**Kick-off: self-driving patrol vehicle with its own quadcopter**

Our guarding division patrols depots, car parks and campuses at night. Guards walk the same rounds for hours and can't see over walls. We want a small self-driving electric patrol car that carries a camera quadcopter. Our workshop will build 50 a year, and our depot fitters will maintain them with hand tools.

**Where it goes**
- Paved ground, with edges up to 20 mm and ramps of 1 in 8. No kerbs.
- Through doors 800 mm clear, into lifts 1,500 mm deep, and round in one sweep in a 5 m lane.
- At least 2 m/s on the level.
- At most 100 kg ready to run, for our tail lifts.
- Rain, and air up to 40 °C. Electrics to IP55.

**Power**
- 7 hours between charges.
- Our docks stay. They give 29.2 V and 20 A, for packs of 25.6 V nominal, through two contacts 62 mm apart and 256 mm above the floor. The contact head reaches 80 mm in past the front of a vehicle.

**Watching**
- All round by day, and people ahead in the dark. It must also notice low obstacles close by.

**Quadcopter**
- Up to 1.5 kg, carried out of the rain and out of reach.
- Free to take off within 10 s of the command.
- It lands by itself, up to 40 mm off its spot in any direction, and recharges without a hand.

**People**
- Touching someone with its front or back must stop it, without relying on a computer.
- A bystander must be able to stop it from either end.

**Cost**
- 25,000 euros each in parts and labour, with all tooling paid off over the first year's 50.

Processes and suppliers are open. Please come back with a layout, the loads you worked to, and a plain list of what is met, what isn't and what still needs testing.

**Design reasoning**

**What the numbers ask for**

I size everything at 100 kg, so 245 N a wheel, and take 3 g for bumps: 736 N. A ramp of 1 in 8 needs 981 × 0.124 + 15 N of rolling drag, about 137 N, or 23 N m at a 330 mm tyre. Seven hours from a 25.6 V, 60 Ah pack (1,536 Wh) allows 219 W on average. Fifty a year, with tooling paid off in the first, rules out injection moulds.

**Where the quadcopter lives**

A pad under roof flaps is the obvious place, but it puts rotors and open lids beside the scanner, which needs the highest point. I put the quadcopter in a drawer in the tail. The battery lies below it between the axles, and the control box sits on a shelf above.

The drawer sets the aircraft's size. The opening is 380 mm wide, about 366 at the height of the rotor guards. Rotors on a 170 mm square with 152 mm propellers measure 336 mm over their guards, which leaves 15 mm a side.

The drawer runs 550 mm on stainless ball slides. A worm motor at 60 rpm with a 30 mm pinion gives 94 mm/s, so opening takes 5.9 s. The clamps swing 120° in 1.3 s more. The worm holds the drawer wherever it stops.

**Landing 40 mm off**

A printed funnel in two halves catches the skids up to 45 mm off and brings them to within 0.5 mm. Two servo bars then press the skids down: 2 N m on a 36 mm arm is 56 N each, against 15 N of weight. Three spring pins touch the battery, plus in the middle and minus on both sides, so it may land either way round.

**Steering without scrubbing**

Skid steering saves a linkage. Turning on the spot, though, drags four tyres sideways 390 mm from the middle: 4 × 0.8 × 245 N × 0.39 m = 306 N m. With the wheels 275 mm from the centre line, that takes about 183 N m at the wheels. The drive peaks at 54.

So the front wheels steer. A geared motor turns one arm and two tie rods. The front wheels are free to roll round their kingpins, so twisting two standing tyres takes about 0.8 × 245 N × 30 mm each, 12 N m together, against 20 rated. The knuckle arms lean in, so 25° at the arm gives about 29° at the inner wheel and 22° at the outer. The front corner then sweeps a circle about 4.6 m across.

**One motor at the back**

Two hub motors would need two controllers and two brakes. One bought transaxle has a single 500 W motor, a 20:1 gearbox with differential, and a spring-applied brake. It gives 27 N m rated and 150 rpm, which is 2.6 m/s. The brake's 4 N m becomes 80 at the wheels, against 23 on the ramp. The price is an open differential: one slipping wheel takes the drive, and the brake's hold, from the other. To stand on the ramp, each rear tyre needs a grip of 61 / 245 N = 0.25, which has to be tested in the wet.

**Edges and ramp ends**

Axles fixed to the frame would lift a wheel on uneven paving and shake the scanner. Equal wishbones in front and a trailing frame behind give about 25 mm of travel each way, from dampers with 14 mm of stroke each way. Threaded collars trim the ride height. Every arm turns on flanged bronze bushes over stainless sleeves, which an M8 bolt clamps.

The front bumper hangs low and stands furthest out, 343 mm ahead of the axle. At the foot of the ramp the ground rises 43 mm under it. Its edge stands 96 mm up, and still about 49 with the front dampers shut and the rear ones extended. The 6 mm left must also cover the tyres' squash; if it doesn't, the bumper must go up.

**A frame that carries everything but the weather**

The frame is welded 6061 box tube with laser-cut plates. Steel tube of the same section would weigh almost three times as much. With all the weight at mid-wheelbase and 3 g, each 30 × 40 × 3 rail sees about 290 N m, or 80 MPa at a rivet-nut hole. The trailing arms twist the rear cross tube with 736 N × 205 mm = 151 N m, about 35 MPa. Welded, the alloy yields at about 115 MPa, so both hold once; fatigue at holes and welds has still to be worked out. Arms are folded from 3 mm mild steel and welded to turned pivot tubes.

A scanner fixed to the shell would move with every flex of thin plastic. A bent 30 mm tube hoop carries it from the frame instead, through a hole in the roof.

**The shell at fifty a year**

Hand-laid glass fibre needs cheap moulds but many hours a body. I form ASA sheet over routed tools, 3 to 4.2 mm thick after stretching. Seams lie where each panel still faces its tool, and the panels bond together in laps and under one strap. The finished shell sits on eight M6 screws and lifts off as one piece, once the roof housing and drawer front are off. At about 11 kg and 3 g, each screw carries 40 N. From nose to tail screws, though, ASA grows about 3 mm more than the frame in 40 K, and the holes give 0.6: they must become slots. Mounts, lamp pods, roof housing and funnel are printed in PA12, which needs no tools.

**Seeing far and near**

A 16-channel scanner and four cameras on the roof look all round. A scanner of this kind dips about 15°, so from 903 mm up it first meets the ground some 3.4 m away. A low scanner and a stereo camera in the nose, with two ultrasonic sensors, watch the near ground ahead; each side has one more sensor and the tail two. A thermal camera looks ahead.

**Touch means stop**

Foam bumpers as wide as the vehicle bolt to the frame as the foremost and rearmost parts. Within 1 m of anything the vehicle creeps at 0.15 m/s. After a touch it rolls 15 mm in 0.1 s and 4 mm under 3 m/s² of braking. The foam should give about 35 mm in the middle and 23 at the ends, where the front bumper is only 35 deep, and less still at the rounded corners; all this is still to be tested. At a creep, the hardest push comes from the drive's peak, 54 N m at 165 mm: about 330 N.

Both bumpers and a stop button at each end sit in two hard-wired channels. Either channel drops the contactor and the brake's current without a computer.

**Heat, water and wiring**

The control box sheds about 110 W. Sealed, with roughly 0.5 m² of wall, it would run nearly 40 K above the air around it. A filtered fan at 60 m³/h holds the rise to about 6 K. Cables leave through M16 glands, and the drawer's two cables roll in a loop under its tray.

The docks settle the pack: eight lithium iron phosphate cells make 25.6 V. The contacts sit on the frame's nose plate, 57 mm behind the bumper's face.

**Building and servicing**

Weld and coat the frame, then fit axles, wheels, battery, bumpers, drawer, control box and hoop. The bonded shell comes down over the hoop, and the roof housing and drawer front go on last. A door in the windscreen, over an opening of 280 × 200 mm, reaches the shell's plugs. With the shell off and the straps undone, the battery slides out sideways.

**Check against the brief**

Safety-rated low scanners with their speed monitor, and a touch edge and stop button on the drawer's front, have still to be worked out. The model that follows has none of them, and it must not be released without them.

- 800 mm doors: met, 710 mm wide; tyres at full lock stand out to about 740.
- 1,500 mm lift: met, 1,350.
- 5 m lane: about 4.6. The front corner lies 1.09 m ahead of the rear axle and 2.04 m out from the turning centre; to be tested.
- 2 m/s: met, 2.6.
- 1 in 8 ramps: met in torque, 23 N m of 27 rated; clearance at the foot and grip in the wet to be tested.
- 20 mm edges: met in travel, about 25. Climbing one from a standstill takes about 490 N × tan 28.5° × 0.165 m = 44 N m, above the rated torque but within the 54 peak; to be tested.
- 100 kg: to be weighed. The pieces add up to about 90 by rough densities, without the cables.
- 7 hours: to be tested with a new pack, missed with an aged one. Electronics, lamps and brake add up to about 155 W before converter losses, which leaves at most 60 for driving and for recharging the quadcopter. A pack aged to 80% leaves 20, and 15 N of drag at 2 m/s takes 30, so a larger pack has to be worked out.
- Docks: met for position, reach, voltage and current, 20 A through a 25 A fuse.
- IP55 and 40 °C: to be tested. The rating covers the electrics only; the chassis is open below.
- Watching: missed low down behind, to be tested elsewhere. The thermal camera sees only ahead, and low obstacles behind may pass under the rear ultrasonic sensors, which sit 315 mm up. The tail needs a low scanner too. Bumper and drawer leave only 16 mm between them, so its place has to be worked out; what still passes under its beam is to be tested.
- Quadcopter of 1.5 kg, kept under cover and out of reach: met, in a drawer that the worm holds shut; about 1 kg expected.
- Free in 10 s: met, 7.2 s.
- Landing 40 mm off: met in geometry, 45, with up to 3° of twist at 40; more twist and recharging to be tested.
- Stop on touch: missed at the drawer's front, and at anything faster than a creep. Both bumpers span the vehicle's full 710 mm; a front one of 580 would leave 65 mm a side bare. How far their thinner ends give has to be tested. The drawer's front has no touch edge, and its motor pushes with up to 90 N. It needs one that drops both channels as it opens. As it shuts, the edge must make it back off without a computer, for the worm would hold a trapped hand. The slow approach also needs the scanners and a computer: at 2.6 m/s the vehicle would run on about 1.4 m after a touch. So the low scanners must be safety-rated and, with a speed monitor and no computer, drop both channels whenever the vehicle goes faster than a creep and too fast to stop short of anything in its way. The creep stays free, or it could never dock. The run-on in the wet has to be tested, the scanners' price counted, and room made for them in nose and tail: they are larger than the one drawn.
- Stop by hand from either end: met with the drawer shut, missed with the drawer open: the rear button can then only be reached from the side. The drawer's front needs a button of its own. Such a button stands 27 mm out, and the crushed bumper leaves only about 6 mm behind the drawer's front, so a recess has to be worked out, and a way for both channels through the drawer's cable loop.
- Hand tools: met, but a battery change means lifting off the shell, or raising the vehicle and lowering the tray from below. The second way needs stands under the vehicle and a lifting table under the tray, with its 15 kg of battery.
- 25,000 euros: not costed; parts, labour and tooling have to be priced. Formed and printed plastics, laser-cut plate and the bought transaxle serve it.

The steering has neither clutch nor brake. A hard knock drives its gears backwards, so the navigation computer's map has to mark the kerbs, and the vehicle to creep within 1 m of them. One wheel on a 20 mm edge at 3 g already brings 736 N × tan 28.5° × 60 mm = 24 N m, above the 20 rated, and after a stop the motor is dead: a steering brake has to be worked out.

design.py (build123d, millimetres) builds the pieces and their assembly, and ends with product, the parts list, where each made piece names the folder of its shop programs. Its other words: bodies: what moves as one, the first standing still; joins: how the copies of a body hold; joints: a tree, each at 0 in the pose drawn; stops: copies that meet at the end of a range; loops: pins that close a linkage; couples: gears, screws, belts and cables; rolls: how it runs on the floor; springs: their two ends; cables: drawn only; order: each copy with the way it comes from, and how far; show: about six seconds of the product at work; along: threaded on before the wire is fixed; yearly: how many are made in a year; spec: the ratings, loads, sizes and flows of such a product; drives: what moves each axis; tools: tool points with their payload; unit: two parts of one bought reducer or screw. Part 1 of 5:

FILE: design.py
"""+X is forward, +Y left, the floor is z = 0."""

import math
from functools import cache

from build123d import *


WHEELBASE, TRACK = 780, 550
TYRE_D, TYRE_W, RIM_D, SPOKES = 330, 88, 228, 10
AXLE_X, AXLE_Z = WHEELBASE / 2, TYRE_D / 2

# Body. One waterline a row: z, the tail's x, then (x, y) of tail edge, rear corner, fender start, middle, crest and
# root, door, flare root, start and middle, front corner and nose edge, and the nose's x. The skin is faired inside them.
WATERLINES = [
    (60, -604, (-598, 200), (-592, 340), (-520, 354), (-250, 354), (130, 354), (170, 334), (190, 338), (205, 344), (240, 350), (440, 350), (655, 342), (655, 200), 664),
    (120, -604, (-598, 200), (-592, 340), (-520, 354), (-250, 354), (50, 354), (100, 318), (150, 326), (185, 338), (235, 350), (440, 350), (668, 346), (668, 200), 676),
    (180, -606, (-600, 200), (-594, 340), (-520, 354), (-270, 355), (-20, 355), (25, 306), (110, 314), (178, 332), (232, 350), (440, 350), (672, 346), (672, 200), 680),
    (240, -604, (-598, 200), (-592, 338), (-520, 354), (-300, 356), (-80, 356), (-35, 297), (80, 304), (182, 320), (240, 350), (440, 350), (660, 346), (668, 200), 678),
    (264, -568, (-563, 190), (-560, 318), (-505, 354), (-310, 356), (-102, 356), (-55, 293), (70, 300), (188, 315), (250, 350), (440, 350), (645, 346), (664, 200), 676),
    (320, -570, (-565, 180), (-552, 290), (-485, 350), (-330, 356), (-158, 356), (-105, 284), (50, 294), (200, 303), (285, 348), (440, 350), (595, 343), (645, 190), 672),
    (376, -567, (-562, 170), (-544, 272), (-472, 340), (-355, 354), (-220, 354), (-155, 276), (30, 287), (225, 292), (335, 342), (440, 348), (535, 336), (630, 170), 670),
    (404, -564, (-558, 165), (-538, 264), (-468, 330), (-370, 348), (-255, 348), (-185, 271), (20, 284), (230, 284), (345, 268), (440, 256), (530, 226), (626, 128), 668),
    (448, -560, (-552, 158), (-526, 254), (-464, 314), (-390, 334), (-305, 330), (-225, 266), (10, 278), (228, 276), (345, 260), (445, 242), (536, 205), (626, 118), 666),
    (482, -552, (-540, 140), (-504, 222), (-448, 258), (-385, 270), (-318, 270), (-235, 260), (0, 272), (220, 270), (340, 256), (445, 238), (548, 204), (632, 120), 666),
    (540, -524, (-515, 85), (-466, 158), (-418, 198), (-365, 224), (-300, 239), (-215, 250), (-10, 260), (200, 256), (325, 246), (440, 230), (552, 198), (626, 115), 656),
    (610, -514, (-505, 68), (-458, 136), (-406, 182), (-352, 210), (-288, 227), (-205, 238), (-20, 246), (170, 242), (290, 232), (398, 218), (508, 190), (576, 112), 596),
    (680, -468, (-459, 63), (-421, 124), (-376, 168), (-328, 197), (-270, 213), (-193, 224), (-35, 230), (118, 226), (215, 218), (305, 207), (410, 186), (462, 112), 476),
    (738, -400, (-393, 60), (-364, 118), (-328, 160), (-286, 186), (-240, 201), (-175, 210), (-45, 214), (65, 211), (135, 206), (200, 199), (278, 184), (326, 112), 340),
    (778, -305, (-300, 55), (-282, 108), (-256, 148), (-226, 174), (-195, 190), (-150, 198), (-55, 200), (15, 198), (55, 196), (92, 191), (138, 178), (175, 108), 186),
    (795, -225, (-222, 45), (-212, 90), (-196, 125), (-178, 150), (-155, 165), (-122, 172), (-60, 174), (-18, 173), (5, 171), (25, 165), (48, 148), (70, 90), 76),
    (795, -140, (-139, 22), (-135, 44), (-129, 62), (-120, 75), (-108, 84), (-90, 88), (-58, 88), (-35, 88), (-22, 86), (-10, 81), (0, 70), (9, 40), 11),
]
WALL, THIN_WALL, BOND = 4.2, 3, 0.2  # formed sheet as it thins; the acrylic bond line
OUTER, INNER = (0, -WALL), (-WALL - BOND, -WALL - BOND - THIN_WALL)  # the two layers of a lapped seam, from the skin
TRIM = (BOND + THIN_WALL, BOND)  # what lies on the skin
LINING = (INNER[1] - BOND, INNER[1] - BOND - THIN_WALL)  # the flange of what is bonded inside nose and tail
SILL_Z, TAIL_Z, TAIL_HALF = 95, 258, 329
REAR_ARCH, FRONT_ARCH = (-375, 170, 190), (425, 165, 203)  # x, z, radius
BELT_START, BELT_SLOPE = (-510, 0, 600), 26  # the rear window's rim
BELT_TRIM_W, BELT_TRIM_L, WINDOW_TRIM_W, LAP = 22, 400, 14, 16
WINDOW_SILL = [(-205, 202, 748), (-107, 222, 695), (19, 239, 630), (151, 251, 561), (290, 256, 502), (404, 245, 479), (490, 219, 496), (545, 186, 526), (574, 150, 560)]
WINDOW_HEAD = [(-134, 189, 781), (-30, 189, 783), (72, 187, 777), (231, 175, 747), (383, 161, 694), (502, 151, 632), (574, 150, 560)]
WINDOW_LEAN, ROOF_LEAN = 35, 18
REAR_SEAM = [(-520, 312, 290), (-512, 304, 350), (-504, 288, 410), (-491, 255, 462), (-466, 186, 524), (-445, 156, 585), (-430, 148, 638)]
FRONT_SEAM = [(592, 316, 280), (570, 308, 335), (550, 270, 378), (560, 208, 404), (578, 168, 450), (582, 160, 510), (578, 148, 556)]
SCREEN_Z, BROW = 556, [(630, 0, 556), (620, 65, 556), (600, 115, 556)]  # lower edge of the windscreen
HATCH_HALF, HATCH_Z, HATCH_SPRING, HATCH_RISE, HATCH_LAP = 190, 280, 348, 126, 10
TAIL_LAMP, TAIL_LAMP_D, TAIL_LAMP_STEM = (-548, 230, 400), 54, 34
BRAKE_LENS_AT, BRAKE_LENS, BRAKE_LENS_WAY = (-480, 286, 438), (50, 24), (10, 7, 1.5)
BRAKE_LAMP, BRAKE_LAMP_D = (-460, 298, 441), 12
REAR_STOP, FRONT_STOP, BEZEL_D, BEZEL_L = (-526, 0, 548), (652, 0, 505), 46, 26
SIDE_SONAR, SONAR_D, SONAR_L = (185, 338, 178), 22, 26
NOSE_SONAR, REAR_SONAR, THERMAL, THERMAL_D = (666, 185, 270), (-556, 245, 315), (653, 0, 420), 40
STEREO, STEREO_SIZE = (659, 0, 368), (100, 28, 40)
SPEAKER, SPEAKER_D, VENT, VENT_D = (672, 195, 205), 66, (651, 68, 452), 74
NOTCH_HALF, NOTCH_Z, NOTCH_R = 140, 300, 14  # the nose comes down over the frame's nose plate
DOOR_AT, DOOR_HOLE, DOOR_LAP, DOOR_GAP, DOOR_SEAL, DOOR_NUT_D = (320, 0, 738), (280, 200), 27, 2.2, (8, 3), 7  # service door in the windscreen
HEADLAMP, HEADLAMP_D, HEADLAMP_L, HEADLAMP_FOOT = (598, 272, 424), 64, 84, (528, 272)
HEADLAMP_LEAD = (*HEADLAMP_FOOT, HEADLAMP[2] - 20)  # goes down through both panels
ROOF_X, EAVES_Z, HOUSING_Z = -48, 788, 865
HOUSING_BASE, HOUSING_TOP, PANE_SIZE, CAMERA_Z, MICROPHONE_X = (182, 356), (160, 270), (44, 52), 828, -54
SCANNER_D, SCANNER_H, SCANNER_PINS, SCANNER_THREAD = 103, 72, 88.9, 7.1  # Velodyne VLP-16 foot: 1/4-20 thread and two 4 mm pin holes
ROOF_HOLE, SEAT_SIZE, SEAT_SCREWS = (80, 250), (76, 240), (48, 196)
SEAL_SQUEEZE, ROOF_SEAL, ROOF_SEAL_W = 1.5, (184, 360), 11  # hatch and roof seals are drawn free
SCANNER_SEAL, SCANNER_GROOVE = (70, 82, 3), 2  # bore, outside, thickness

# Foam safety bumpers (ISO 13856-3) on the frame. Within 1 m of anything, scanners and sonars hold the robot to 0.15 m/s; it then
# stops 19 after a touch (0.1 s, then 3 m/s2), and the foam should give 35 in the middle and 23 at the ends, less at the rounded corners.
REAR_BUMPER_X, REAR_BUMPER_END, REAR_BUMPER_Z = -617, (-604, 355), (155, 254)
FRONT_BUMPER_X, FRONT_BUMPER_END, FRONT_BUMPER_Z, FRONT_BUMPER_SWEEP = 733, (702, 355), (96, 156), (13, 200)
FRONT_BUMPER_BOLT, REAR_BUMPER_BOLT, BUMPER_SPACER, BUMPER_THREAD = (68, 126), (120, 205), 32, 15  # y, z

# Frame, of welded aluminium box tube
TUBE, TUBE_WALL, RAIL_H, PLATE, HANGER_T = 30, 3, 40, 8, 6
RAIL_Y, RAIL_Z, RAIL_REAR, REAR_BEAM_HALF = 110, 230, -500, 220
DECK_Z = RAIL_Z + RAIL_H
CROSS_X, CROSS_HALF, MOUNT_Y, SILL_Y, KEY_HOLE = (-185, 135), 290, 272, 235, 12
MID_X = sum(CROSS_X) / 2
SPINE_Z, STEERING_PLATE_REAR = (165, 290), 158
NOSE_X, NOSE_TUBE_Y, NOSE_MOUNT_X, NOSE_JUNCTION_X = 648, 35, (560, 615), 580  # the nose plate's face
STAY_TOP = SPINE_Z[1] + TUBE / 2
TAIL_MOUNT_Y, COLLAR_Y, COLLAR_Z, TAIL_JUNCTION_X, MOUNT_FOOT, JUNCTION_PAD = 207, 199, 480, -495, 16, 10
HOOP_D, HOOP_WALL, HOOP_R, HOOP_KNEE, HOOP_TOP, FOOT_BOLTS = 30, 3, 75, 470, (166, 747.5), 64
FOOT_Z = RAIL_Z + TUBE
SEAT_Z = HOOP_TOP[1] + HOOP_D / 2
RIVET_NUTS = {5: (7, 12), 6: (9, 14), 8: (11, 16)}  # thread: hole, length
CLINCH_HOLE = {4: 5.4, 5: 6.4}
CLEAR = {3: 3.4, 4: 4.5, 5: 5.5, 6: 6.6, 8: 8.4}  # screw: clearance hole

# On the nose plate, in y and z
CHARGER_Z, CHARGER_SIZE, CHARGER_SCREW_Y, CONTACT_SIZE, CONTACT_Y, CONTACT_PITCH = 256, (160, 44, 24), 70, (52, 28, 4), 31, 34
CONTACT_SLEEVE_D, CONTACT_FLANGE = 8, (12, 2)
LOW_SCANNER_Z, LOW_SCANNER_SCREW_Y = 212, 17  # its beam sweeps 183 above the floor
ISOLATOR, KEY_SWITCH = (100, 196), (-100, 196)

# Suspension: every pivot is an M8 bolt that clamps a sleeve with 12 N m, on which two flanged bronze bushes run. Forks are welded
# and bent on mandrels, FORK_PLAY wider than their sleeves, and the bolt's first 2 kN draw them shut
BUSH_BORE, BUSH_D, BUSH_L, BUSH_FLANGE, PLAY, FORK_PLAY, KINGPIN_PLAY = 12, 16, 14, 2, 0.3, 0.3, 0.2
SLEEVE_BORE, SLEEVE_D, SLEEVE_FLANGE, PIVOT_TUBE_D, WIDE_GAP, NARROW_GAP, ARM_T = 8.2, 11.95, 1.5, 22, 62, 44, 3
ARM_HALF = NARROW_GAP / 2 + ARM_T
BULKHEAD_X = AXLE_X - WIDE_GAP / 2 - PLATE
WISHBONE_L, WISHBONE_Y, WISHBONE_RISE, WISHBONE_EYE, WISHBONE_DEPTH = 145, 38, 47, 104, 22
KINGPIN_OFFSET, KNUCKLE_H, KNUCKLE_FACE, KINGPIN_D, KINGPIN_SCREW_Z = 60, 62, 30, 11.97, 20
KINGPIN_Y, UPRIGHT_Y = TRACK / 2 - KINGPIN_OFFSET, WISHBONE_Y + WISHBONE_L
TRAIL_PIVOT, TRAIL_Y, TRAIL_EYE, TRAIL_TUBE, TRAIL_TUBE_D, TRAIL_DEPTH = (CROSS_X[0], 135), 176, (-140, -2), (-55, -2), 20, 23
PAD_BOLTS, MOTOR_OFFSET, GEAR_Y = 44, 70, -64
DAMPER_L, DAMPER_STROKE, DAMPER_LEAN, EYE_W = 150, 14, 52, 12
SPRING_D, SPRING_WIRE, SPRING_COILS, SPRING_FREE, SPRING_FITTED, SPRING_SEAT, COLLAR_W = 36, 4.5, 7, 116, 100, 22, 6
DAMPER_RUN, DAMPER_RISE = DAMPER_L * math.cos(math.radians(DAMPER_LEAN)), DAMPER_L * math.sin(math.radians(DAMPER_LEAN))

# Wheels: 6004 bearings in front, a 20 mm shaft with a DIN 6885 6 x 6 key at the rear
SHAFT_D, BEARING_D, BEARING_W, HUB_D, HUB_FLANGE_D, HUB_PCD = 20, 42, 12, 50, 84, 68
HUB_FLANGE, FRONT_HUB, REAR_HUB = (-5, 3), (-27, 29), (-30, 43)  # from the wheel's middle plane
BEARINGS_AT, SHAFT_END = (-25, 6), 29
HUB_KEY, STEERING_KEY, FIT = (6, 2.8), (5, 2.3), 0.02  # width, depth in the hub; what a shaft is over or under its bore

# Steering
STEERING_X, STEERING_ARM, STEERING_T, STEERING_SHAFT, STEERING_PCD, STEERING_LOCK = 240, 75, 12, 14, 52, 25
PITMAN_Y, PITMAN_T, KNUCKLE_BALL_Y, BALL_W, BALL_SPACER, ROD_END_L = 20, 15, 200, 12, 4, 36
BALL_X, BALL_Z = AXLE_X - STEERING_ARM, AXLE_Z + STEERING_T / 2 + BALL_SPACER + BALL_W / 2
STEERING_STOP, STOP_L = (21.4, 47.4), 32  # the arm meets the stops 2 degrees past full lock
MAIN_FUSE, EAR_PITCH = (300, -64), 60

# Battery and its tray; with the body off and the straps unscrewed, the pack slides out to the right
BATTERY_SIZE, BELLY_Z, BELLY_T, BELLY_HALF, BELLY_SCREW_Y, STRAP_X, STRAP_SCREW_Y = (250, 360, 120), 97, 3, 215, 70, 50, 200
MAT_SIZE, MAT_T, MAT_SQUEEZED = (20, 300), 6, 4
STRAP_H = BATTERY_SIZE[2] + MAT_SQUEEZED

# Drawer
SHEET, BAY_X, BAY_HALF, BAY_TOP, BAY_FLANGE, BAY_SCREWS_X, SHELF_SCREWS_X = 2, (-530, 195), 190, 420, 22, (-440, -120, 60), (-450, -150, 170)
SLIDE_T, SLIDE_H, SLIDE_L, SLIDE_WALL, SLIDE_Z, STROKE, SLIDE_SCREWS_X = 12.7, 35, 700, 5, 306, 550, (-490, -180, 110)
SLIDE_TAB = 0.5  # such slides want 12.7 +0.8 a side; the runner's mounting tabs spring to suit
RUNNER_HOLE = 4.8  # ISO 273 coarse, for screws 600 apart
TRAY_X, TRAY_Z, TRAY_HALF = (-550, 140), 291, BAY_HALF - SLIDE_T - SLIDE_TAB
LANDING_Z = TRAY_Z + SHEET
PINION_X, PINION_TEETH, MODULE, BACKLASH, FACE_W, RACK_W, RACK_SCREWS_X = 100, 30, 1, 0.15, 10, 12, (-455, -140, 40)
PITCH_R, PINION_Z = PINION_TEETH * MODULE / 2, DECK_Z + SHEET + 1
WORM_SCREWS = [(x, y) for x in (-26, 12) for y in (-14, 14)]
BRACKET_X, BRACKET_INSET, BRACKET_RIM, CHEEK_Y, CHEEK_SIZE = -540, 22, 14, 154, (80, 12, 92)
BRACKET_SCREWS = [(x, y) for x in (BRACKET_X - 4, BRACKET_X + 70) for y in (CHEEK_Y, -CHEEK_Y)]  # reached from under the tail, with the drawer shut
END_SENSOR_Y = 22  # the stainless pinion's teeth trip the sensors, which have one range for all metals
DRONE_X, BAR_Y, BAR_RISE, BAR_SPAN, BAR_SWING, WEDGE_W, HORN, PAD_T, PAD_SQUEEZED = -290, 124, 15, (-14, 110), 120, 24, (4, 18), 2, 1.6
SKID_Y, SKID_D, SKID_L = 88, 8, 140
GUIDE_PLAY, GUIDE_RUN, GUIDE_H, GUIDE_WALL, GUIDE_INNER = 0.5, 45, 58, 4, 50
PIN_D, PIN_FREE, PIN_PRESSED, PIN_PITCH = 4, 16, 1.5, 10  # plus in the middle and minus on both sides, so the drone may land either way round
DECK_JUNCTION, DRONE_CHARGER, GROMMET_HOLE = (40, -110), (20, 90), 20

# Quadcopter, from the landing deck up
ROTOR_PITCH, PROPELLER_D, DRONE_PLATE_Z, DRONE_PLATE_T, MOTOR_SCREWS = 170, 152, 54, 3, 16
DRONE_BATTERY, CRADLE_SCREWS, DRONE_CAMERA_X, DRONE_CAMERA_DIP = (100, 36, 26), (44, 50), 68, 30  # the landing camera lies as far aft

# Control box
BOX_X, BOX_HALF, BOX_H, BOX_FLANGE, MOUNT_H = (-330, 170), 165, 92, 22, 15
BOX_Z = BAY_TOP + SHEET + MOUNT_H
BOX_MOUNTS = [(x, y) for x in (-312, 140) for y in (147, -147)]
LID_SCREWS = [(x, s * (BOX_HALF + 14)) for x in (-290, -150, -10, 130) for s in (1, -1)] + [(x, s * 75) for x in (BOX_X[0] - 14, BOX_X[1] + 14) for s in (1, -1)]
GASKET_T, LID_GAP, POST, CORNER_RELIEF = 4, 2.5, 15, 2 * SHEET + 0.5
ANTENNAS, SATELLITE = [(x, y) for x in (-270, -180) for y in (120, 40)], (100, -90)
FAN_AT, OUTLET_AT, FILTER_SIZE, FILTER_HOLE, FILTER_SCREWS, FAN_H, OUTLET_H = (-170, -85), (75, 80), 150, 124, 136, 60, 30
GLAND_Z, FRONT_GLANDS_Y, LEFT_GLANDS_X, ROOF_GLAND_X = BOX_Z + 48, (126, 90, 54, 18, -18, -54, -90, -126), (35, -5), -12
BOARD_AT, BOARD_SIZE, BOARD_T, BOARD_HOLES, STANDOFF_H = (48, 0), (150, 90), 1.6, (140, 80), 10
BOARD_PLUGS = {"Supply": (-58, 37), "Key": (-40, 37), "Buttons": (-20, 37), "Bumpers": (8, 37), "Contactor": (36, 37), "Computers": (-56, -37), "Radio": (14, -37), "Controller": (30, -37), "Brake": (52, -37)}
UNITS = {  # length, width, height, and where each copy stands
    "Navigation computer": ((150, 110, 55), [(-110, -95)]),
    "Video computer": ((100, 100, 55), [(-248, -90)]),
    "Drive controller": ((120, 75, 35), [(-10, 105)]),
    "Motor driver": ((70, 44, 22), [(70, -75), (70, -128)]),
    "Converter 19 V": ((60, 74, 30), [(-120, 115)]),
    "Converter 12 V": ((60, 74, 30), [(-190, 115)]),
    "Converter 5 V": ((60, 74, 30), [(-260, 115)]),
    "Contactor": ((44, 44, 50), [(92, 108)]),
    "Fuse block": ((56, 44, 30), [(0, -72)]),
    "Charge diode": ((56, 44, 24), [(0, -122)]),
    "Modem": ((84, 70, 28), [(-250, 22)]),
    "Ethernet switch": ((90, 60, 26), [(-145, 22)]),
    "Inertial unit": ((40, 40, 20), [(-62, -14)]),
    "Drone radio": ((50, 40, 16), [(-64, 38)]),
}
JUNCTION_SIZE, ROOF_SWITCH_SIZE, UNIT_FOOT = (50, 56, 18), (56, 110, 22), (14, 4)

SIDES = (1, -1)  # left, right
UP, DOWN, LEFT, RIGHT, FRONT, REAR = (0, 0, 1), (0, 0, -1), (0, 1, 0), (0, -1, 0), (1, 0, 0), (-1, 0, 0)
CUT, KEEP = Mode.SUBTRACT, Mode.INTERSECT
STANDING = (Align.CENTER, Align.CENTER, Align.MIN)


# ---------------------------------------------------------------- features


def at(point, axis=UP, x_dir=None):
    """A place whose z points along axis."""
    return Plane(origin=point, x_dir=x_dir or (LEFT if abs(axis[0]) > 0.9 else FRONT), z_dir=axis).location


def both(point):
    return [(point[0], side * point[1], point[2]) for side in SIDES]


def corners(length, width):
    return [(a * length / 2, b * width / 2) for a in (1, -1) for b in (1, -1)]


def circle_of(count, d, start=0):
    return [(d / 2 * math.cos(math.radians(start + 360 * k / count)), d / 2 * math.sin(math.radians(start + 360 * k / count))) for k in range(count)]


def block(xs, ys, zs, mode=Mode.ADD):
    with Locations(Pos(*(sum(span) / 2 for span in (xs, ys, zs)))):
        Box(*(abs(b - a) for a, b in (xs, ys, zs)), mode=mode)


def rod(d, start, way, length, mode=Mode.ADD):
    with Locations(at(start, way)):
        Cylinder(d / 2, length, align=STANDING, mode=mode)


def holes(d, starts, way, depth):
    with Locations(*(at(start, way) for start in starts)):
        Cylinder(d / 2, depth, align=STANDING, mode=CUT)


def round_holes(d, spots):
    with Locations(*spots):
        Circle(d / 2, mode=CUT)


def polygon(*points, mode=Mode.ADD):
    area = sum(a[0] * b[1] - a[1] * b[0] for a, b in zip(points, points[1:] + points[:1]))
    Polygon(*(points if area > 0 else points[::-1]), align=None, mode=mode)


def turned(*profile):
    """A round piece from its (diameter, z) corners."""
    with BuildPart() as piece:
        with BuildSketch(Plane.XZ):
            polygon(*((d / 2, z) for d, z in profile))
        revolve()
    return piece.part


def ring(bore, d, length, edge=0.0):
    """A plain ring on z = 0; edge chamfers its four edges."""
    wall = lambda size, way: [(size - 2 * way * edge, 0), (size, edge), (size, length - edge), (size - 2 * way * edge, length)] if edge else [(size, 0), (size, length)]
    return turned(*wall(d, 1), *wall(bore, -1)[::-1])


def flat_piece(outline, thickness):
    with BuildPart() as piece:
        extrude(outline, amount=thickness, dir=UP)
    return piece.part


def folded(line, t):
    """The section of a sheet whose middle follows line round square bends; the inside radius is t."""
    points = [Vector(*p) for p in line]
    ways = [(b - a).normalized() for a, b in zip(points, points[1:])]
    normals = [Vector(-w.Y, w.X) for w in ways]
    mitres = [normals[0], *(a + b for a, b in zip(normals, normals[1:])), normals[-1]]
    with BuildSketch() as section:
        with BuildLine():
            faces = [[p + m * (side * t / 2) for p, m in zip(points, mitres)] for side in SIDES]
            for side, (last, *bends, end) in zip(SIDES, faces):
                for corner, before, after in zip(bends, ways, ways[1:]):
                    radius = t if side * before.cross(after).Z > 0 else 2 * t
                    Line(last, corner - before * radius)
                    TangentArc(corner - before * radius, last := corner + after * radius, tangent=before)
                Line(last, end)
            Line(faces[0][0], faces[1][0])
            Line(faces[0][-1], faces[1][-1])
        make_face()
    return section.sketch


def strip(line, t, plane, span):
    """A bent sheet: its section lies in plane."""
    with BuildPart() as sheet:
        extrude(plane.offset(span[0]) * folded(line, t), amount=span[1] - span[0], dir=plane.z_dir)
    return sheet.part


def box_tube(width, height, span, plane=Plane.YZ):
    with BuildPart() as tube:
        with BuildSketch(plane.offset(span[0])):
            Rectangle(width, height)
            Rectangle(width - 2 * TUBE_WALL, height - 2 * TUBE_WALL, mode=CUT)
        extrude(amount=span[1] - span[0])
    return tube.part


def keyway(shaft, width, depth, span):
    """The DIN 6885 keyway of a hub, toward +X."""
    block((0, shaft / 2 + depth), (-width / 2, width / 2), span, CUT)


# ---------------------------------------------------------------- standard parts

CAP_HEAD, BUTTON_HEAD, KEY_AF = {3: 5.5, 4: 7, 5: 8.5, 6: 10, 8: 13}, {3: 5.7, 4: 7.6, 5: 9.5, 6: 10.5}, {3: 2.5, 4: 3, 5: 4, 6: 5, 8: 6}
PITCH = {3: 0.5, 4: 0.7, 5: 0.8, 6: 1, 8: 1.25, 10: 1.5}


def socketed(head, af, top, depth):
    with BuildPart() as screw:
        add(head)
        with BuildSketch(Plane.XY.offset(top)):
            RegularPolygon(af / 2, 6, major_radius=False)
        extrude(amount=-depth, mode=CUT)
    return screw.part


@cache
def make_cap_screw(d, length):
    return socketed(turned((0, -length), (d, -length), (d, 0), (CAP_HEAD[d], 0), (CAP_HEAD[d], 0.9 * d), (0.9 * CAP_HEAD[d], d), (0, d)), KEY_AF[d], d, 0.55 * d)


@cache
def make_button_screw(d, length):
    head, high = BUTTON_HEAD[d], 0.55 * d
    return socketed(turned((0, -length), (d, -length), (d, 0), (head, 0), (head, 0.15 * high), (0.8 * head, 0.6 * high), (0.5 * head, high), (0, high)), 0.6 * d, high, 0.3 * d)


@cache
def make_countersunk_screw(d, length):
    return socketed(turned((0, -length), (d, -length), (d, -0.62 * d), (2.24 * d, 0), (0, 0)), 0.6 * d, 0, 0.4 * d)


def make_set_screw(d, length):
    return socketed(turned((0, -length), (d - 1.3 * PITCH[d], -length), (d, 0.65 * PITCH[d] - length), (d, 0), (0, 0)), d / 2, 0, 0.58 * d)


@cache
def make_tapping_screw(length):
    return turned((0, -length), (0.6, -length), (2.9, 2.3 - length), (2.9, 0), (5.5, 0), (5.5, 1.4), (3.6, 2.4), (0, 2.4))


@cache
def make_nut(d, af, high, collar=0.0):
    with BuildPart() as nut:
        with BuildSketch():
            RegularPolygon(af / 2, 6, major_radius=False)
        extrude(amount=high)
        if collar:
            Cylinder(0.46 * af, high + collar, align=STANDING)
        Cylinder(d / 2, high + collar, align=STANDING, mode=CUT)
    return nut.part


@cache
def make_clinch_nut(d):
    body = {4: 7.9, 5: 8.7}[d]
    return turned((d, -0.9), (CLINCH_HOLE[d], -0.9), (CLINCH_HOLE[d], 0), (body, 0), (body, 2), (d, 2))


@cache
def make_rivet_nut(d):
    hole, length = RIVET_NUTS[d]
    return turned((d, 0), (hole, 0), (hole, -length), (d, -length))


def make_insert(d, length):
    return turned((d, 0), (d + 1, 0), (d + 1, -length), (d, -length))


def make_grommet():
    """Its groove takes a sheet that lies on z = 0."""
    lip = GROMMET_HOLE + 4
    return turned((14, -2), (lip - 2, -2), (lip, 0), (GROMMET_HOLE, 0), (GROMMET_HOLE, SHEET), (lip, SHEET), (lip - 2, SHEET + 2), (14, SHEET + 2))


def make_gland():
    with BuildPart() as gland:
        add(turned((10, -8), (16, -8), (16, 7), (21.2, 7), (21.2, 19), (15.2, 25), (10, 25)))
        add(make_nut(16, 19, 3.5))
    return gland.part


def make_bush():
    return turned((BUSH_BORE, BUSH_FLANGE), (20, BUSH_FLANGE), (20, 0), (BUSH_D + 2 * FIT, 0), (BUSH_D + 2 * FIT, 2.5 - BUSH_L), (BUSH_D - 1, BUSH_FLANGE - BUSH_L), (BUSH_BORE, BUSH_FLANGE - BUSH_L))


def make_inner_ring():
    return turned((SHAFT_D, 0), (27, 0), (27, 4), (25, BEARING_W / 2), (27, BEARING_W - 4), (27, BEARING_W), (SHAFT_D, BEARING_W))


def make_outer_ring():
    """With its seals and its row of balls, which runs in the inner ring's groove."""
    half = [(27.2, 4), (27.2, 0.5), (35, 0.5), (35, 0), (BEARING_D, 0)]
    return turned((25.2, BEARING_W / 2), *half, *((d, BEARING_W - z) for d, z in half[::-1]))


def make_key(width, length, form="A"):
    """DIN 6885, along z, standing out toward +X; form B has square ends."""
    with BuildPart() as key:
        with BuildSketch(Plane.YZ):
            (SlotOverall if form == "A" else Rectangle)(length, width, rotation=90)
        extrude(amount=width)
    return key.part


# ---------------------------------------------------------------- skin


def fair(t):
    """Weights of four neighbouring points of a waterline at t, and their slopes."""
    weights = ((1 - t) ** 3, 3 * t**3 - 6 * t * t + 4, -3 * t**3 + 3 * t * t + 3 * t + 1, t**3)
    slopes = (-3 * (1 - t) ** 2, 9 * t * t - 12 * t, -9 * t * t + 6 * t + 3, 3 * t * t)
    return [w / 6 for w in weights], [s / 6 for s in slopes]


@cache
def skin_sections():
    """Three sections for each waterline: the skin's points round the body, each with its outward normal."""
    net = []
    for z, tail, *side, nose in WATERLINES:
        half = [(tail, 0, z), *((x, y, z) for x, y in side), (nose, 0, z)]
        net.append(half + [(x, -y, z) for x, y, z in half[-2:0:-1]])
    past = lambda end, before: [tuple(2 * p - q for p, q in zip(a, b)) for a, b in zip(end, before)]
    net = [past(net[0], net[1]), *net, past(net[-1], net[-2])]
    count, spans = len(net[0]), len(WATERLINES) - 1

    def point(u, v):
        i, j = int(u), min(int(v), spans - 1)
        (wu, su), (wv, sv) = fair(u - i), fair(v - j)
        mix = lambda f, g: Vector(*(sum(f[a] * g[b] * net[j + b][(i + a - 1) % count][k] for a in range(4) for b in range(4)) for k in range(3)))
        return mix(wu, wv), mix(wu, sv).cross(mix(su, wv)).normalized()

    return [[point(i / 3, j / 3) for i in range(3 * count)] for j in range(3 * spans + 1)]


@cache
def skin(out=0.0):
    """The whole body as one solid, grown by out."""
    rows = [[p + n * out for p, n in row] for row in skin_sections()]
    rows[0] = [Vector(p.X, p.Y, WATERLINES[0][0] - out) for p in rows[0]]
    return Solid.make_loft([Wire([Edge.make_spline(row, periodic=True, parameters=list(range(len(row) + 1)))]) for row in rows])


BELT = Plane(origin=BELT_START).rotated((0, -BELT_SLOPE, 0))
SIDE_VIEW = Plane(origin=(0, 0, 0), x_dir=(-1, 0, 0), z_dir=(0, 1, 0))
TAIL_VIEW = Plane(origin=(-300, 0, 0), x_dir=(0, -1, 0), z_dir=(-1, 0, 0))
NOSE_VIEW = Plane(origin=(300, 0, 0), x_dir=(0, 1, 0), z_dir=(1, 0, 0))
ROOF_VIEW = Plane.XY.rotated((0, ROOF_LEAN, 0)).offset(640)
WINDOW_VIEW = Plane.XY.rotated((WINDOW_LEAN - 90, 0, 0)).offset(330)


def seen(view, points):
    """Points of the body as they lie in a view."""
    return [(p.X, p.Y) for p in (view.to_local_coords(Vector(*q)) for q in points)]


def beside(points, gap):
    """The line that runs gap to the left of the given one."""
    line = [Vector(*p) for p in points]
    ways = [(line[min(k + 1, len(line) - 1)] - line[max(k - 1, 0)]).normalized() for k in range(len(line))]
    return [(p.X - gap * w.Y, p.Y + gap * w.X) for p, w in zip(line, ways)]


def belt_z(x):
    return BELT.origin.Z + (x - BELT.origin.X) * BELT.x_dir.Z / BELT.x_dir.X


def panel(outline, view, layer, depth=600):
    """One layer of the skin, trimmed to an outline that is drawn in a view."""
    outside, inside = skin(layer[0]), skin(layer[1])
    with BuildPart() as formed:
        with BuildSketch(view):
            add(outline)
        extrude(amount=depth)
        add(outside, mode=KEEP)
        add(inside, mode=CUT)
    return formed.part


def laid(view, piece):
    """A panel in the frame of its view, as it lies on its forming tool."""
    with BuildPart() as lying:
        add(view.to_local_coords(piece))
    return lying.part


def mirrored_view(view):
    flip = lambda v: (v.X, -v.Y, v.Z)
    return Plane(origin=flip(view.origin), x_dir=flip(view.x_dir), z_dir=flip(view.z_dir))


@cache
def side_outline():
    rear, front, sill = seen(SIDE_VIEW, REAR_SEAM), seen(SIDE_VIEW, FRONT_SEAM), seen(SIDE_VIEW, WINDOW_SILL)
    rear[-1], sill[0] = ((x, belt_z(-x) - 1) for x in (rear[-1][0], sill[0][0]))
    sill[-1] = (sill[-1][0] + 4, SCREEN_Z - 2)
    front[-1] = (front[-1][0] - 4, SCREEN_Z - 2)
    with BuildSketch() as outline:
        with BuildLine():
            Spline(*rear)
            Line(rear[-1], sill[0])
            Spline(*sill)
            Line(sill[-1], front[-1])
            Spline(*front)
            Polyline(front[0], (front[0][0], SILL_Z), (rear[0][0], SILL_Z), rear[0])
        make_face()
        for x, z, r in (REAR_ARCH, FRONT_ARCH):
            with Locations((-x, z - r)):
                SlotOverall(4 * r, 2 * r, rotation=90, mode=CUT)
        with Locations((-SIDE_SONAR[0], SIDE_SONAR[2])):
            Circle(SONAR_D / 2 + 0.2, mode=CUT)
        with Locations((-BRAKE_LAMP[0], BRAKE_LAMP[2])):
            Circle(BRAKE_LAMP_D / 2 + 0.2, mode=CUT)
    return outline.sketch


@cache
def make_side_panel_left():
    with BuildPart() as side:
        add(panel(side_outline(), SIDE_VIEW, OUTER))
        holes(8, [HEADLAMP_LEAD], DOWN, 32)
    return side.part


def other_side(piece):
    with BuildPart() as mirrored:
        add(piece.mirror(Plane.XZ))
    return mirrored.part


def make_side_panel_right():
    return other_side(make_side_panel_left())


def hatch(grow):
    """The drawer's opening: upright sides under an elliptical arch."""
    with BuildSketch() as opening:
        with Locations((0, HATCH_SPRING)):
            Ellipse(HATCH_HALF + grow, HATCH_RISE + grow)
            Rectangle(600, 400, align=(Align.CENTER, Align.MAX), mode=CUT)
            Rectangle(2 * (HATCH_HALF + grow), HATCH_SPRING - HATCH_Z + grow, align=(Align.CENTER, Align.MAX))
        fillet(opening.vertices().group_by(Axis.Y)[0], 7 + max(grow, 0))
    return opening.sketch


@cache
def tail_outline():
    seam = [(y + LAP * 0.7, z) for _, y, z in REAR_SEAM]
    top = [(0, 612), (75, 618), (125, 636), seam[-1]]
    seam[-1] = top[-1] = (seam[-1][0], belt_z(REAR_SEAM[-1][0]) + 18)
    with BuildSketch() as outline:
        with BuildLine():
            Polyline((0, TAIL_Z), (TAIL_HALF, TAIL_Z), seam[0])
            Spline(*seam)
            Spline(*top, tangents=[(1, 0), (1, 0.7)])
            mirror(about=Plane.YZ)
        make_face()
        add(hatch(0), mode=CUT)
        for spots, d in ((both(TAIL_LAMP), TAIL_LAMP_STEM), ([REAR_STOP], BEZEL_D), (both(REAR_SONAR), SONAR_D)):
            with Locations(*seen(TAIL_VIEW, spots)):
                Circle(d / 2 + 0.2, mode=CUT)
    return outline.sketch


def make_tail_panel():
    return panel(tail_outline(), TAIL_VIEW, INNER)


@cache
def nose_outline():
    seam = [(y + LAP * 0.7, z) for _, y, z in FRONT_SEAM[:-1]] + [(FRONT_SEAM[-1][1] - 2, SCREEN_Z - 8)]
    with BuildSketch() as outline:
        with BuildLine():
            Polyline((0, SILL_Z), (315, SILL_Z), (325, 160), seam[0])
            Spline(*seam)
            Polyline(seam[-1], (120, SCREEN_Z + LAP), (0, SCREEN_Z + LAP))
            mirror(about=Plane.YZ)
        make_face()
        for spots, d in (([FRONT_STOP], BEZEL_D), ([THERMAL], THERMAL_D), (both(NOSE_SONAR), SONAR_D), (both(SPEAKER), SPEAKER_D), (both(VENT), VENT_D)):
            with Locations(*seen(NOSE_VIEW, spots)):
                Circle(d / 2 + 0.2, mode=CUT)
        with Locations(STEREO[1:]):
            SlotOverall(STEREO_SIZE[0] + 2 * BOND, STEREO_SIZE[1] + 2 * BOND, mode=CUT)
        RectangleRounded(2 * NOTCH_HALF, 2 * NOTCH_Z, NOTCH_R, mode=CUT)
    return outline.sketch


def make_nose_panel():
    with BuildPart() as nose:
        add(panel(nose_outline(), NOSE_VIEW, INNER))
        holes(8, both(HEADLAMP_LEAD), DOWN, 32)
    return nose.part


def door_outline(grow):
    with BuildSketch() as outline:
        with Locations(*seen(ROOF_VIEW, [DOOR_AT])):
            RectangleRounded(*(size + 2 * grow for size in DOOR_HOLE), 20 + grow)
    return outline.sketch


def on_roof(x, y):
    """The place on the windscreen at x and y from the door's middle, square to the skin."""
    start = Vector(DOOR_AT) + ROOF_VIEW.x_dir * x + ROOF_VIEW.y_dir * y + ROOF_VIEW.z_dir * 100
    point, normal = skin(0).find_intersection_points(Axis(start, -ROOF_VIEW.z_dir))[0]
    return at(point, tuple(normal), LEFT if y else None)


DOOR_LAYER, DOOR_REACH = (DOOR_GAP + THIN_WALL, DOOR_GAP), [size / 2 + DOOR_LAP - 9 for size in DOOR_HOLE]
DOOR_NUTS = [on_roof(x, side * DOOR_REACH[1]) for x in (-110, 0, 110) for side in SIDES] + [on_roof(k * DOOR_REACH[0], 0) for k in SIDES]


def with_door_holes(piece, d):
    with BuildPart() as drilled:
        add(piece)
        with Locations(*DOOR_NUTS):
            Cylinder(d / 2, 16, mode=CUT)
    return laid(ROOF_VIEW, drilled.part)


def make_service_door():
    return with_door_holes(panel(door_outline(DOOR_LAP), ROOF_VIEW, DOOR_LAYER), 5)


def make_door_seal():
    return panel(door_outline(2 + DOOR_SEAL[0]) - door_outline(2), ROOF_VIEW, (BOND + DOOR_SEAL[1], BOND))


def make_door_nut():
    """Its head stops the door on the seal."""
    return turned((4, DOOR_GAP - 0.1), (12, DOOR_GAP - 0.1), (12, 0), (DOOR_NUT_D, 0), (DOOR_NUT_D, -12), (4, -12))


@cache
def roof_outline():
    edge, brow = seen(ROOF_VIEW, WINDOW_HEAD), seen(ROOF_VIEW, BROW)
    edge[0], edge[-1] = (edge[0][0] + 5, edge[0][1]), (edge[-1][0] - 3, edge[-1][1] - 2)
    rear = seen(ROOF_VIEW, [(-106, 0, 795), (-109, 150, 793)])
    with BuildSketch() as outline:
        with BuildLine():
            Polyline(*rear, edge[0])
            Spline(*edge)
            Spline(*brow, edge[-1], tangents=[(0, 1), (-0.8, 1)])
            mirror(about=Plane.XZ)
        make_face()
        with Locations(*seen(ROOF_VIEW, [(ROOF_X, 0, 793)])):
            RectangleRounded(*ROOF_HOLE, 12, mode=CUT)
        add(door_outline(0), mode=CUT)
    return outline.sketch


def make_roof_panel():
    return with_door_holes(panel(roof_outline(), ROOF_VIEW, OUTER), DOOR_NUT_D)


def make_rear_window():
    with BuildSketch() as outline:
        Rectangle(1200, 600)
    return panel(outline.sketch, BELT, OUTER)


def make_belt_trim():
    with BuildSketch() as outline:
        Rectangle(2 * BELT_TRIM_L, 600)
    return panel(outline.sketch, BELT.offset(-BELT_TRIM_W / 2), TRIM, BELT_TRIM_W)


def window_edge(grow, start):
    """The side window's leaf, grown all round; its short rear edge is moved forward by start."""
    sill, head = beside(seen(WINDOW_VIEW, WINDOW_SILL), grow), beside(seen(WINDOW_VIEW, WINDOW_HEAD), -grow)
    for line in (sill, head):
        way = (Vector(*line[1]) - Vector(*line[0])).normalized()
        line[0] = (line[0][0] + way.X * start, line[0][1] + way.Y * start)
    return sill, head


@cache
def side_window_outline():
    sill, head = window_edge(LAP * 0.8, -LAP)
    with BuildSketch() as outline:
        with BuildLine():
            Spline(*sill[:-2], (530, sill[-2][1] + 8))
            Polyline((530, sill[-2][1] + 8), (571, seen(WINDOW_VIEW, WINDOW_SILL)[-1][1] + 2), (556, head[-1][1] - 16))
            Spline(*head[:-1], (556, head[-1][1] - 16))
            Line(head[0], sill[0])
        make_face()
    return outline.sketch


@cache
def make_side_window_left():
    return laid(WINDOW_VIEW, panel(side_window_outline(), WINDOW_VIEW, INNER))


def make_side_window_right():
    return other_side(make_side_window_left())


@cache
def window_trim_outline():
    (sill, head), (sill_in, head_in) = window_edge(WINDOW_TRIM_W / 2, 22), window_edge(-WINDOW_TRIM_W / 2, 22)
    tip = Vector(*seen(WINDOW_VIEW, WINDOW_SILL)[-1])
    sill[-1] = head[-1] = (tip.X + 6, tip.Y)
    sill_in[-1] = head_in[-1] = (tip.X - 8, tip.Y + 1)
    with BuildSketch() as outline:
        with BuildLine():
            for line in (sill, head, sill_in, head_in):
                Spline(*line)
            Line(sill[0], sill_in[0])
            Line(head[0], head_in[0])
        make_face()
        fillet(outline.vertices().sort_by_distance((*sill_in[-1], 0))[0], 6.5)
    return outline.sketch


@cache
def make_window_trim_left():
    return laid(WINDOW_VIEW, panel(window_trim_outline(), WINDOW_VIEW, TRIM))


def make_window_trim_right():
    return other_side(make_window_trim_left())


def make_screen_trim():
    with BuildSketch() as outline:
        with Locations((0, SCREEN_Z + 2)):
            Rectangle(276, WINDOW_TRIM_W)
    return panel(outline.sketch, NOSE_VIEW, TRIM)


def make_drawer_front():
    return panel(hatch(HATCH_LAP), TAIL_VIEW, TRIM)


def make_hatch_seal():
    return panel(hatch(HATCH_LAP - 2) - hatch(1), TAIL_VIEW, (TRIM[1] + SEAL_SQUEEZE, OUTER[1]))


def make_roof_seal():
    with BuildSketch() as outline:
        RectangleRounded(*ROOF_SEAL, 12)
        RectangleRounded(*(size - 2 * ROOF_SEAL_W for size in ROOF_SEAL), 4, mode=CUT)
    return panel(outline.sketch, Plane(origin=(ROOF_X, 0, EAVES_Z - 40)), (TRIM[0] + SEAL_SQUEEZE, TRIM[1]))


def bumper(back, face_x, end, span, bolt, rounding):
    """back: the left half of its back rail's line, from the middle out."""
    with BuildPart() as foam:
        with BuildSketch(Plane.XY.offset(span[0])) as plan:
            with BuildLine():
                Polyline(end, *back[::-1], *((x, -y) for x, y in back), (end[0], -end[1]))
                ThreePointArc(end, (face_x, 0), (end[0], -end[1]))
            make_face()
            fillet(plan.vertices().filter_by_position(Axis.X, end[0], end[0]), 28)
        extrude(amount=span[1] - span[0], dir=UP)
        for level, radius in zip((0, -1), rounding):
            fillet(foam.edges().filter_by(GeomType.CIRCLE).group_by(Axis.Z)[level], radius)
        holes(8, both((back[0][0], *bolt)), (math.copysign(1, face_x), 0, 0), BUMPER_THREAD)
    return foam.part


FRONT_BUMPER_BACK, REAR_BUMPER_BACK = NOSE_X + BUMPER_SPACER, RAIL_REAR - TUBE - HANGER_T - BUMPER_SPACER


def make_rear_bumper_strip():
    return bumper([(REAR_BUMPER_BACK, REAR_BUMPER_END[1])], REAR_BUMPER_X, REAR_BUMPER_END, REAR_BUMPER_Z, REAR_BUMPER_BOLT, (8, 24))


def make_front_bumper_strip():
    sweep, start = FRONT_BUMPER_SWEEP
    return bumper([(FRONT_BUMPER_BACK, start), (FRONT_BUMPER_BACK - sweep, FRONT_BUMPER_END[1])], FRONT_BUMPER_X, FRONT_BUMPER_END, FRONT_BUMPER_Z, FRONT_BUMPER_BOLT, (12, 12))


# ---------------------------------------------------------------- fittings of the body


def body_mount(x):
    """Bonded into the side panel."""
    with BuildPart() as mount:
        block((x - 9, x + 36), (MOUNT_Y - 12, 360), (RAIL_Z, RAIL_Z + 56))
        add(skin(INNER[0]), mode=KEEP)
        with BuildSketch(Plane.YZ.offset(x - 10)):
            polygon((MOUNT_Y - 13, RAIL_Z + 18), (MOUNT_Y - 13, RAIL_Z + 57), (MOUNT_Y + 14, RAIL_Z + 57), (MOUNT_Y + 8, RAIL_Z + 18))
        extrude(amount=50, mode=CUT)
        rod(7, (x, MOUNT_Y, RAIL_Z), UP, 13, CUT)
    return mount.part


@cache
def make_rear_mount_left():
    return body_mount(CROSS_X[0])


def make_rear_mount_right():
    return other_side(make_rear_mount_left())


@cache
def make_front_mount_left():
    return body_mount(CROSS_X[1])


def make_front_mount_right():
    return other_side(make_front_mount_left())


JUNCTION_SCREWS = [(0, side * 22) for side in SIDES]
NOSE_MOUNTS, TAIL_MOUNTS = [(x, 0, STAY_TOP) for x in NOSE_MOUNT_X], both((RAIL_REAR - TUBE / 2, TAIL_MOUNT_Y, DECK_Z))
NOSE_JUNCTION, TAIL_JUNCTION = (NOSE_JUNCTION_X, 0, STAY_TOP + MOUNT_FOOT), (TAIL_JUNCTION_X, 0, COLLAR_Z + JUNCTION_PAD)


def make_nose_mount():
    """Bonded into the nose."""
    with BuildPart() as mount:
        block((600, 700), (-100, 100), (STAY_TOP + 3, STAY_TOP + 43))
        add(skin(LINING[1]), mode=CUT)
        block((NOSE_MOUNT_X[0] - 12, 700), (-32, 32), (STAY_TOP, STAY_TOP + MOUNT_FOOT))
        for side in SIDES:
            block((NOSE_MOUNT_X[1], 700), (side * 26, side * 32), (STAY_TOP, STAY_TOP + 43))
        add(skin(LINING[0]), mode=KEEP)
        holes(7, NOSE_MOUNTS, UP, 13)
        holes(5, [Vector(NOSE_JUNCTION) + spot for spot in JUNCTION_SCREWS], DOWN, 10)
    return mount.part


def make_tail_mount():
    """A collar bonded round the hatch. It stands on the rear beam, laps the bay's walls against spray and carries the tail's junction.."""
    front, top = RAIL_REAR + 2, COLLAR_Z + THIN_WALL
    with BuildPart() as mount:
        with BuildSketch(TAIL_VIEW) as flange:
            with Locations((0, TAIL_Z + 4)):
                Rectangle(2 * (COLLAR_Y + 11), COLLAR_Z + 12 - TAIL_Z, align=(Align.CENTER, Align.MIN))
            fillet(flange.vertices().group_by(Axis.Y)[-1], 80)
            add(hatch(3), mode=CUT)
        extrude(amount=320)
        add(skin(LINING[1]), mode=CUT)
        for side in SIDES:
            block((-620, front), (side * COLLAR_Y, side * (COLLAR_Y + THIN_WALL)), (DECK_Z, top))
            block((-620, front), (side * (TAIL_MOUNT_Y - 10), side * (TAIL_MOUNT_Y + 12)), (DECK_Z, DECK_Z + MOUNT_FOOT))
        block((-620, front), (-COLLAR_Y, COLLAR_Y), (COLLAR_Z, top))
        block((front - 4, front), (-COLLAR_Y, COLLAR_Y), (BAY_TOP + 6, top))
        block((-620, TAIL_JUNCTION_X + 27), (-30, 30), (COLLAR_Z, TAIL_JUNCTION[2]))
        add(skin(LINING[0]), mode=KEEP)
        holes(7, TAIL_MOUNTS, UP, 13)
        holes(5, [Vector(TAIL_JUNCTION) + spot for spot in JUNCTION_SCREWS], DOWN, JUNCTION_PAD)
    return mount.part


@cache
def make_headlamp_pod_left():
    front, y, z = HEADLAMP
    with BuildPart() as pod:
        with BuildSketch(Plane.XY.offset(z - 56)):
            with Locations((HEADLAMP_FOOT[0] - 12, y)):
                Ellipse(28, 15)
        with BuildSketch(Plane.XY.offset(z - 10)):
            with Locations((HEADLAMP_FOOT[0] + 8, y)):
                Ellipse(17, 10)
        loft()
        add(skin(BOND), mode=CUT)
        with BuildSketch(Plane(origin=HEADLAMP)):
            with BuildLine():
                Polyline((-HEADLAMP_L, 0), (0, 0), (0, HEADLAMP_D / 2 - 1), (-2, HEADLAMP_D / 2), (HEADLAMP_D / 2 - HEADLAMP_L, HEADLAMP_D / 2))
                CenterArc((HEADLAMP_D / 2 - HEADLAMP_L, 0), HEADLAMP_D / 2, 90, 90)
            make_face()
        revolve(axis=Axis(HEADLAMP, FRONT))
        with Locations(at(HEADLAMP, REAR)):
            add(turned((0, 0), (56.3, 0), (56.3, 24), (52, 24), (52, 62), (22, 78), (0, 78)), mode=CUT)
        rod(8, (*HEADLAMP_FOOT, z), DOWN, 70, CUT)
    return pod.part


def make_headlamp_pod_right():
    return other_side(make_headlamp_pod_left())


def make_headlamp():
    return turned((0, -24), (56, -24), (56, 1), (44, 6), (22, 9), (0, 10))


@cache
def make_brake_lens_left():
    along = Plane(origin=BRAKE_LENS_AT, x_dir=BRAKE_LENS_WAY, z_dir=Vector(BRAKE_LENS_WAY).cross(Vector(DOWN)))
    with BuildPart() as lens:
        with BuildSketch(along):
            Ellipse(*BRAKE_LENS)
            split(bisect_by=Plane.XZ)
        revolve(axis=Axis(BRAKE_LENS_AT, BRAKE_LENS_WAY))
        add(skin(BOND), mode=CUT)
        rod(BRAKE_LAMP_D + 3, (BRAKE_LAMP[0], BRAKE_LAMP[1] + 17, BRAKE_LAMP[2]), RIGHT, 40, CUT)
    return lens.part


def make_brake_lens_right():
    return other_side(make_brake_lens_left())


def make_brake_lamp():
    return turned((0, -16), (BRAKE_LAMP_D, -16), (BRAKE_LAMP_D, 12), (7, 15), (0, 15))


def make_tail_lamp():
    with BuildPart() as lamp:
        with BuildSketch(Plane.XZ):
            with BuildLine():
                Polyline((0, 22), (0, -26), (TAIL_LAMP_STEM / 2, -26), (TAIL_LAMP_STEM / 2, 0), (TAIL_LAMP_D / 2, 0), (TAIL_LAMP_D / 2, 8))
                ThreePointArc((TAIL_LAMP_D / 2, 8), (16, 17.5), (0, 22))
            make_face()
        revolve()
    return lamp.part

BEZEL = [(22.3, 0), (BEZEL_D - 2, 0), (BEZEL_D, -1), (BEZEL_D, -BEZEL_L), (BEZEL_D - 6, -BEZEL_L), (BEZEL_D - 6, -4), (22.3, -4)]  # the hole is to IEC 60947-5-1


def make_stop_bezel():
    return turned(*BEZEL)


def make_stop_button():
    return turned((0, -42), (22, -42), (22, 0), (29, 0), (29, 6), (20, 6), (20, 12), (40, 14), (40, 20), (32, 25), (16, 27), (0, 27.5))


def make_sonar():
    return turned((0, -SONAR_L), (SONAR_D, -SONAR_L), (SONAR_D, -1.5), (SONAR_D - 3, 0), (0, 0))


def make_speaker():
    return turned((0, -38), (34, -38), (34, -26), (SPEAKER_D, -18), (SPEAKER_D, 0), (SPEAKER_D - 8, 0), (24, -6), (0, -3))


def make_thermal_camera():
    return turned((0, -62), (THERMAL_D, -62), (THERMAL_D, 0), (30, 0), (30, -3), (0, -3))


def make_stereo_camera():
    with BuildPart() as camera:
        with BuildSketch():
            SlotOverall(*STEREO_SIZE[:2])
        extrude(amount=-STEREO_SIZE[2])
        holes(16, [(side * 35, 0, 0) for side in SIDES], DOWN, 2)
    return camera.part


def make_vent_fan():
    """Draws the warm air out of the body through its louvres.."""
    with BuildPart() as fan:
        with Locations((0, 0, -52)):
            add(ring(VENT_D - 6, VENT_D, 52))
        with BuildSketch(Plane.XY.offset(-50)):
            Circle(14)
            with PolarLocations(24, 7):
                Rectangle(22, 3)
        extrude(amount=20)
        with BuildSketch():
            with GridLocations(1, 8, 1, 8):
                Rectangle(VENT_D, 2.5)
            Circle(VENT_D / 2 - 1, mode=KEEP)
        extrude(amount=-10)
    return fan.part


def make_low_scanner():
    """Hangs head down from its back, which lies on z = 0.."""
    with BuildPart() as scanner:
        block((-25, 25), (-17, 18), (0, 50))
        rod(44, (0, -17, 25), RIGHT, 35)
        holes(4, [(side * LOW_SCANNER_SCREW_Y, 0, 0) for side in SIDES], UP, 8)
    return scanner.part


def make_key_switch():  # the hole is to IEC 60947-5-1
    with BuildPart() as switch:
        add(turned((0, -42), (22, -42), (22, 0), (29, 0), (29, 9), (26, 12), (0, 12)))
        block((-1.2, 1.2), (-5, 5), (4, 12), CUT)
    return switch.part


CONTACT_SCREWS = [(side * CONTACT_Y + k * CONTACT_PITCH / 2, 0) for side in SIDES for k in (1, -1)]
BLOCK_SCREWS = [(side * CHARGER_SCREW_Y, 0) for side in SIDES]
CONTACT_SLEEVE_L = CHARGER_SIZE[2] + 0.2  # longer than the block is thick: the screws clamp metal only


def charger_outline():
    with BuildSketch() as outline:
        RectangleRounded(*CHARGER_SIZE[:2], 8)
        round_holes(CONTACT_SLEEVE_D + 0.1, CONTACT_SCREWS)
        round_holes(CLEAR[4], BLOCK_SCREWS)
    return outline.sketch


def make_charger_block():
    with BuildPart() as insulator:
        extrude(charger_outline(), amount=CHARGER_SIZE[2], dir=DOWN)
    return insulator.part


def make_charge_contact():
    width, height, thickness = CONTACT_SIZE
    with BuildPart() as contact:
        with BuildSketch():
            RectangleRounded(width, height, 4)
        extrude(amount=thickness)
        with Locations(*((k * CONTACT_PITCH / 2, 0, thickness) for k in SIDES)):
            CounterSinkHole(CLEAR[4] / 2, 4.5, counter_sink_angle=90)
    return contact.part


# ---------------------------------------------------------------- roof housing


def housing_size(z):
    share = (z - EAVES_Z) / (HOUSING_Z - EAVES_Z)
    return [base + (top - base) * share for base, top in zip(HOUSING_BASE, HOUSING_TOP)]


def housing_face(way):
    """The sloping face toward way, with its origin on the camera's line of sight and its y uphill."""
    k = abs(way[1])
    slope = (HOUSING_BASE[k] - HOUSING_TOP[k]) / 2 / (HOUSING_Z - EAVES_Z)
    return Plane(origin=Vector(ROOF_X, 0, CAMERA_Z) + Vector(way) * (housing_size(CAMERA_Z)[k] / 2), x_dir=(-way[1], way[0], 0), z_dir=(way[0], way[1], slope))


CAMERA_WAYS = (LEFT, RIGHT, FRONT, REAR)
CAMERA_PLACES = [at(Vector(ROOF_X, 0, CAMERA_Z) + Vector(way) * (housing_size(CAMERA_Z + 16)[abs(way[1])] / 2 - 17), UP, way) for way in CAMERA_WAYS]
CAMERA_SCREWS = [place * Pos(-10, side * 21, 10) for place in CAMERA_PLACES for side in SIDES]
MICROPHONES = [housing_face(way).location * Pos(-way[1] * MICROPHONE_X, -20) for way in (LEFT, RIGHT)]
SEAT_SPOTS = [(ROOF_X + x, y) for x, y in corners(*SEAT_SCREWS)]
SCANNER_LEAD = (ROOF_X - 12, -26)  # a scanner whose lead leaves through its foot


def make_roof_housing():
    ceiling, seat = HOUSING_Z - 5, SEAT_Z + PLATE
    with BuildPart() as housing:
        for wall, top, mode in ((0, HOUSING_Z, Mode.ADD), (3.5, ceiling, CUT)):
            for z in (EAVES_Z - 14, top):
                with BuildSketch(Plane(origin=(ROOF_X, 0, z))):
                    RectangleRounded(*(size - 2 * wall for size in housing_size(z)), 10 - wall)
            loft(mode=mode)
            if not wall:
                fillet(housing.edges().group_by(Axis.Z)[-1], 5)
        add(skin(TRIM[0]), mode=CUT)
        for x, y in SEAT_SPOTS:
            rod(16, (x, y, seat), UP, ceiling - seat)
        holes(CLEAR[5], [(x, y, seat) for x, y in SEAT_SPOTS], UP, 10)
        holes(10, [(x, y, seat + 8) for x, y in SEAT_SPOTS], UP, 100)
        for screw in CAMERA_SCREWS:
            rod(8, screw.position + Vector(0, 0, 3), UP, ceiling - screw.position.Z - 2)
        holes(2.4, [screw.position for screw in CAMERA_SCREWS], UP, 16)
        with BuildSketch(*(housing_face(way) for way in CAMERA_WAYS)):
            RectangleRounded(PANE_SIZE[0] - 10, PANE_SIZE[1] - 10, 3)
        extrude(amount=-5, mode=CUT)
        with Locations(*MICROPHONES):
            Cylinder(4.1, 12, mode=CUT)
        for side in SIDES:
            rod(3.8, (ROOF_X, side * SCANNER_PINS / 2, HOUSING_Z), UP, 4)
        holes(7, [(ROOF_X, 0, HOUSING_Z)], DOWN, 6)
        holes(10, [(*SCANNER_LEAD, HOUSING_Z)], DOWN, 6)
        with Locations((ROOF_X, 0, HOUSING_Z - SCANNER_GROOVE)):
            add(ring(SCANNER_SEAL[0] - 0.6, SCANNER_SEAL[1] + 0.6, SCANNER_GROOVE), mode=CUT)
    return housing.part


def make_scanner_seal():
    return ring(*SCANNER_SEAL)
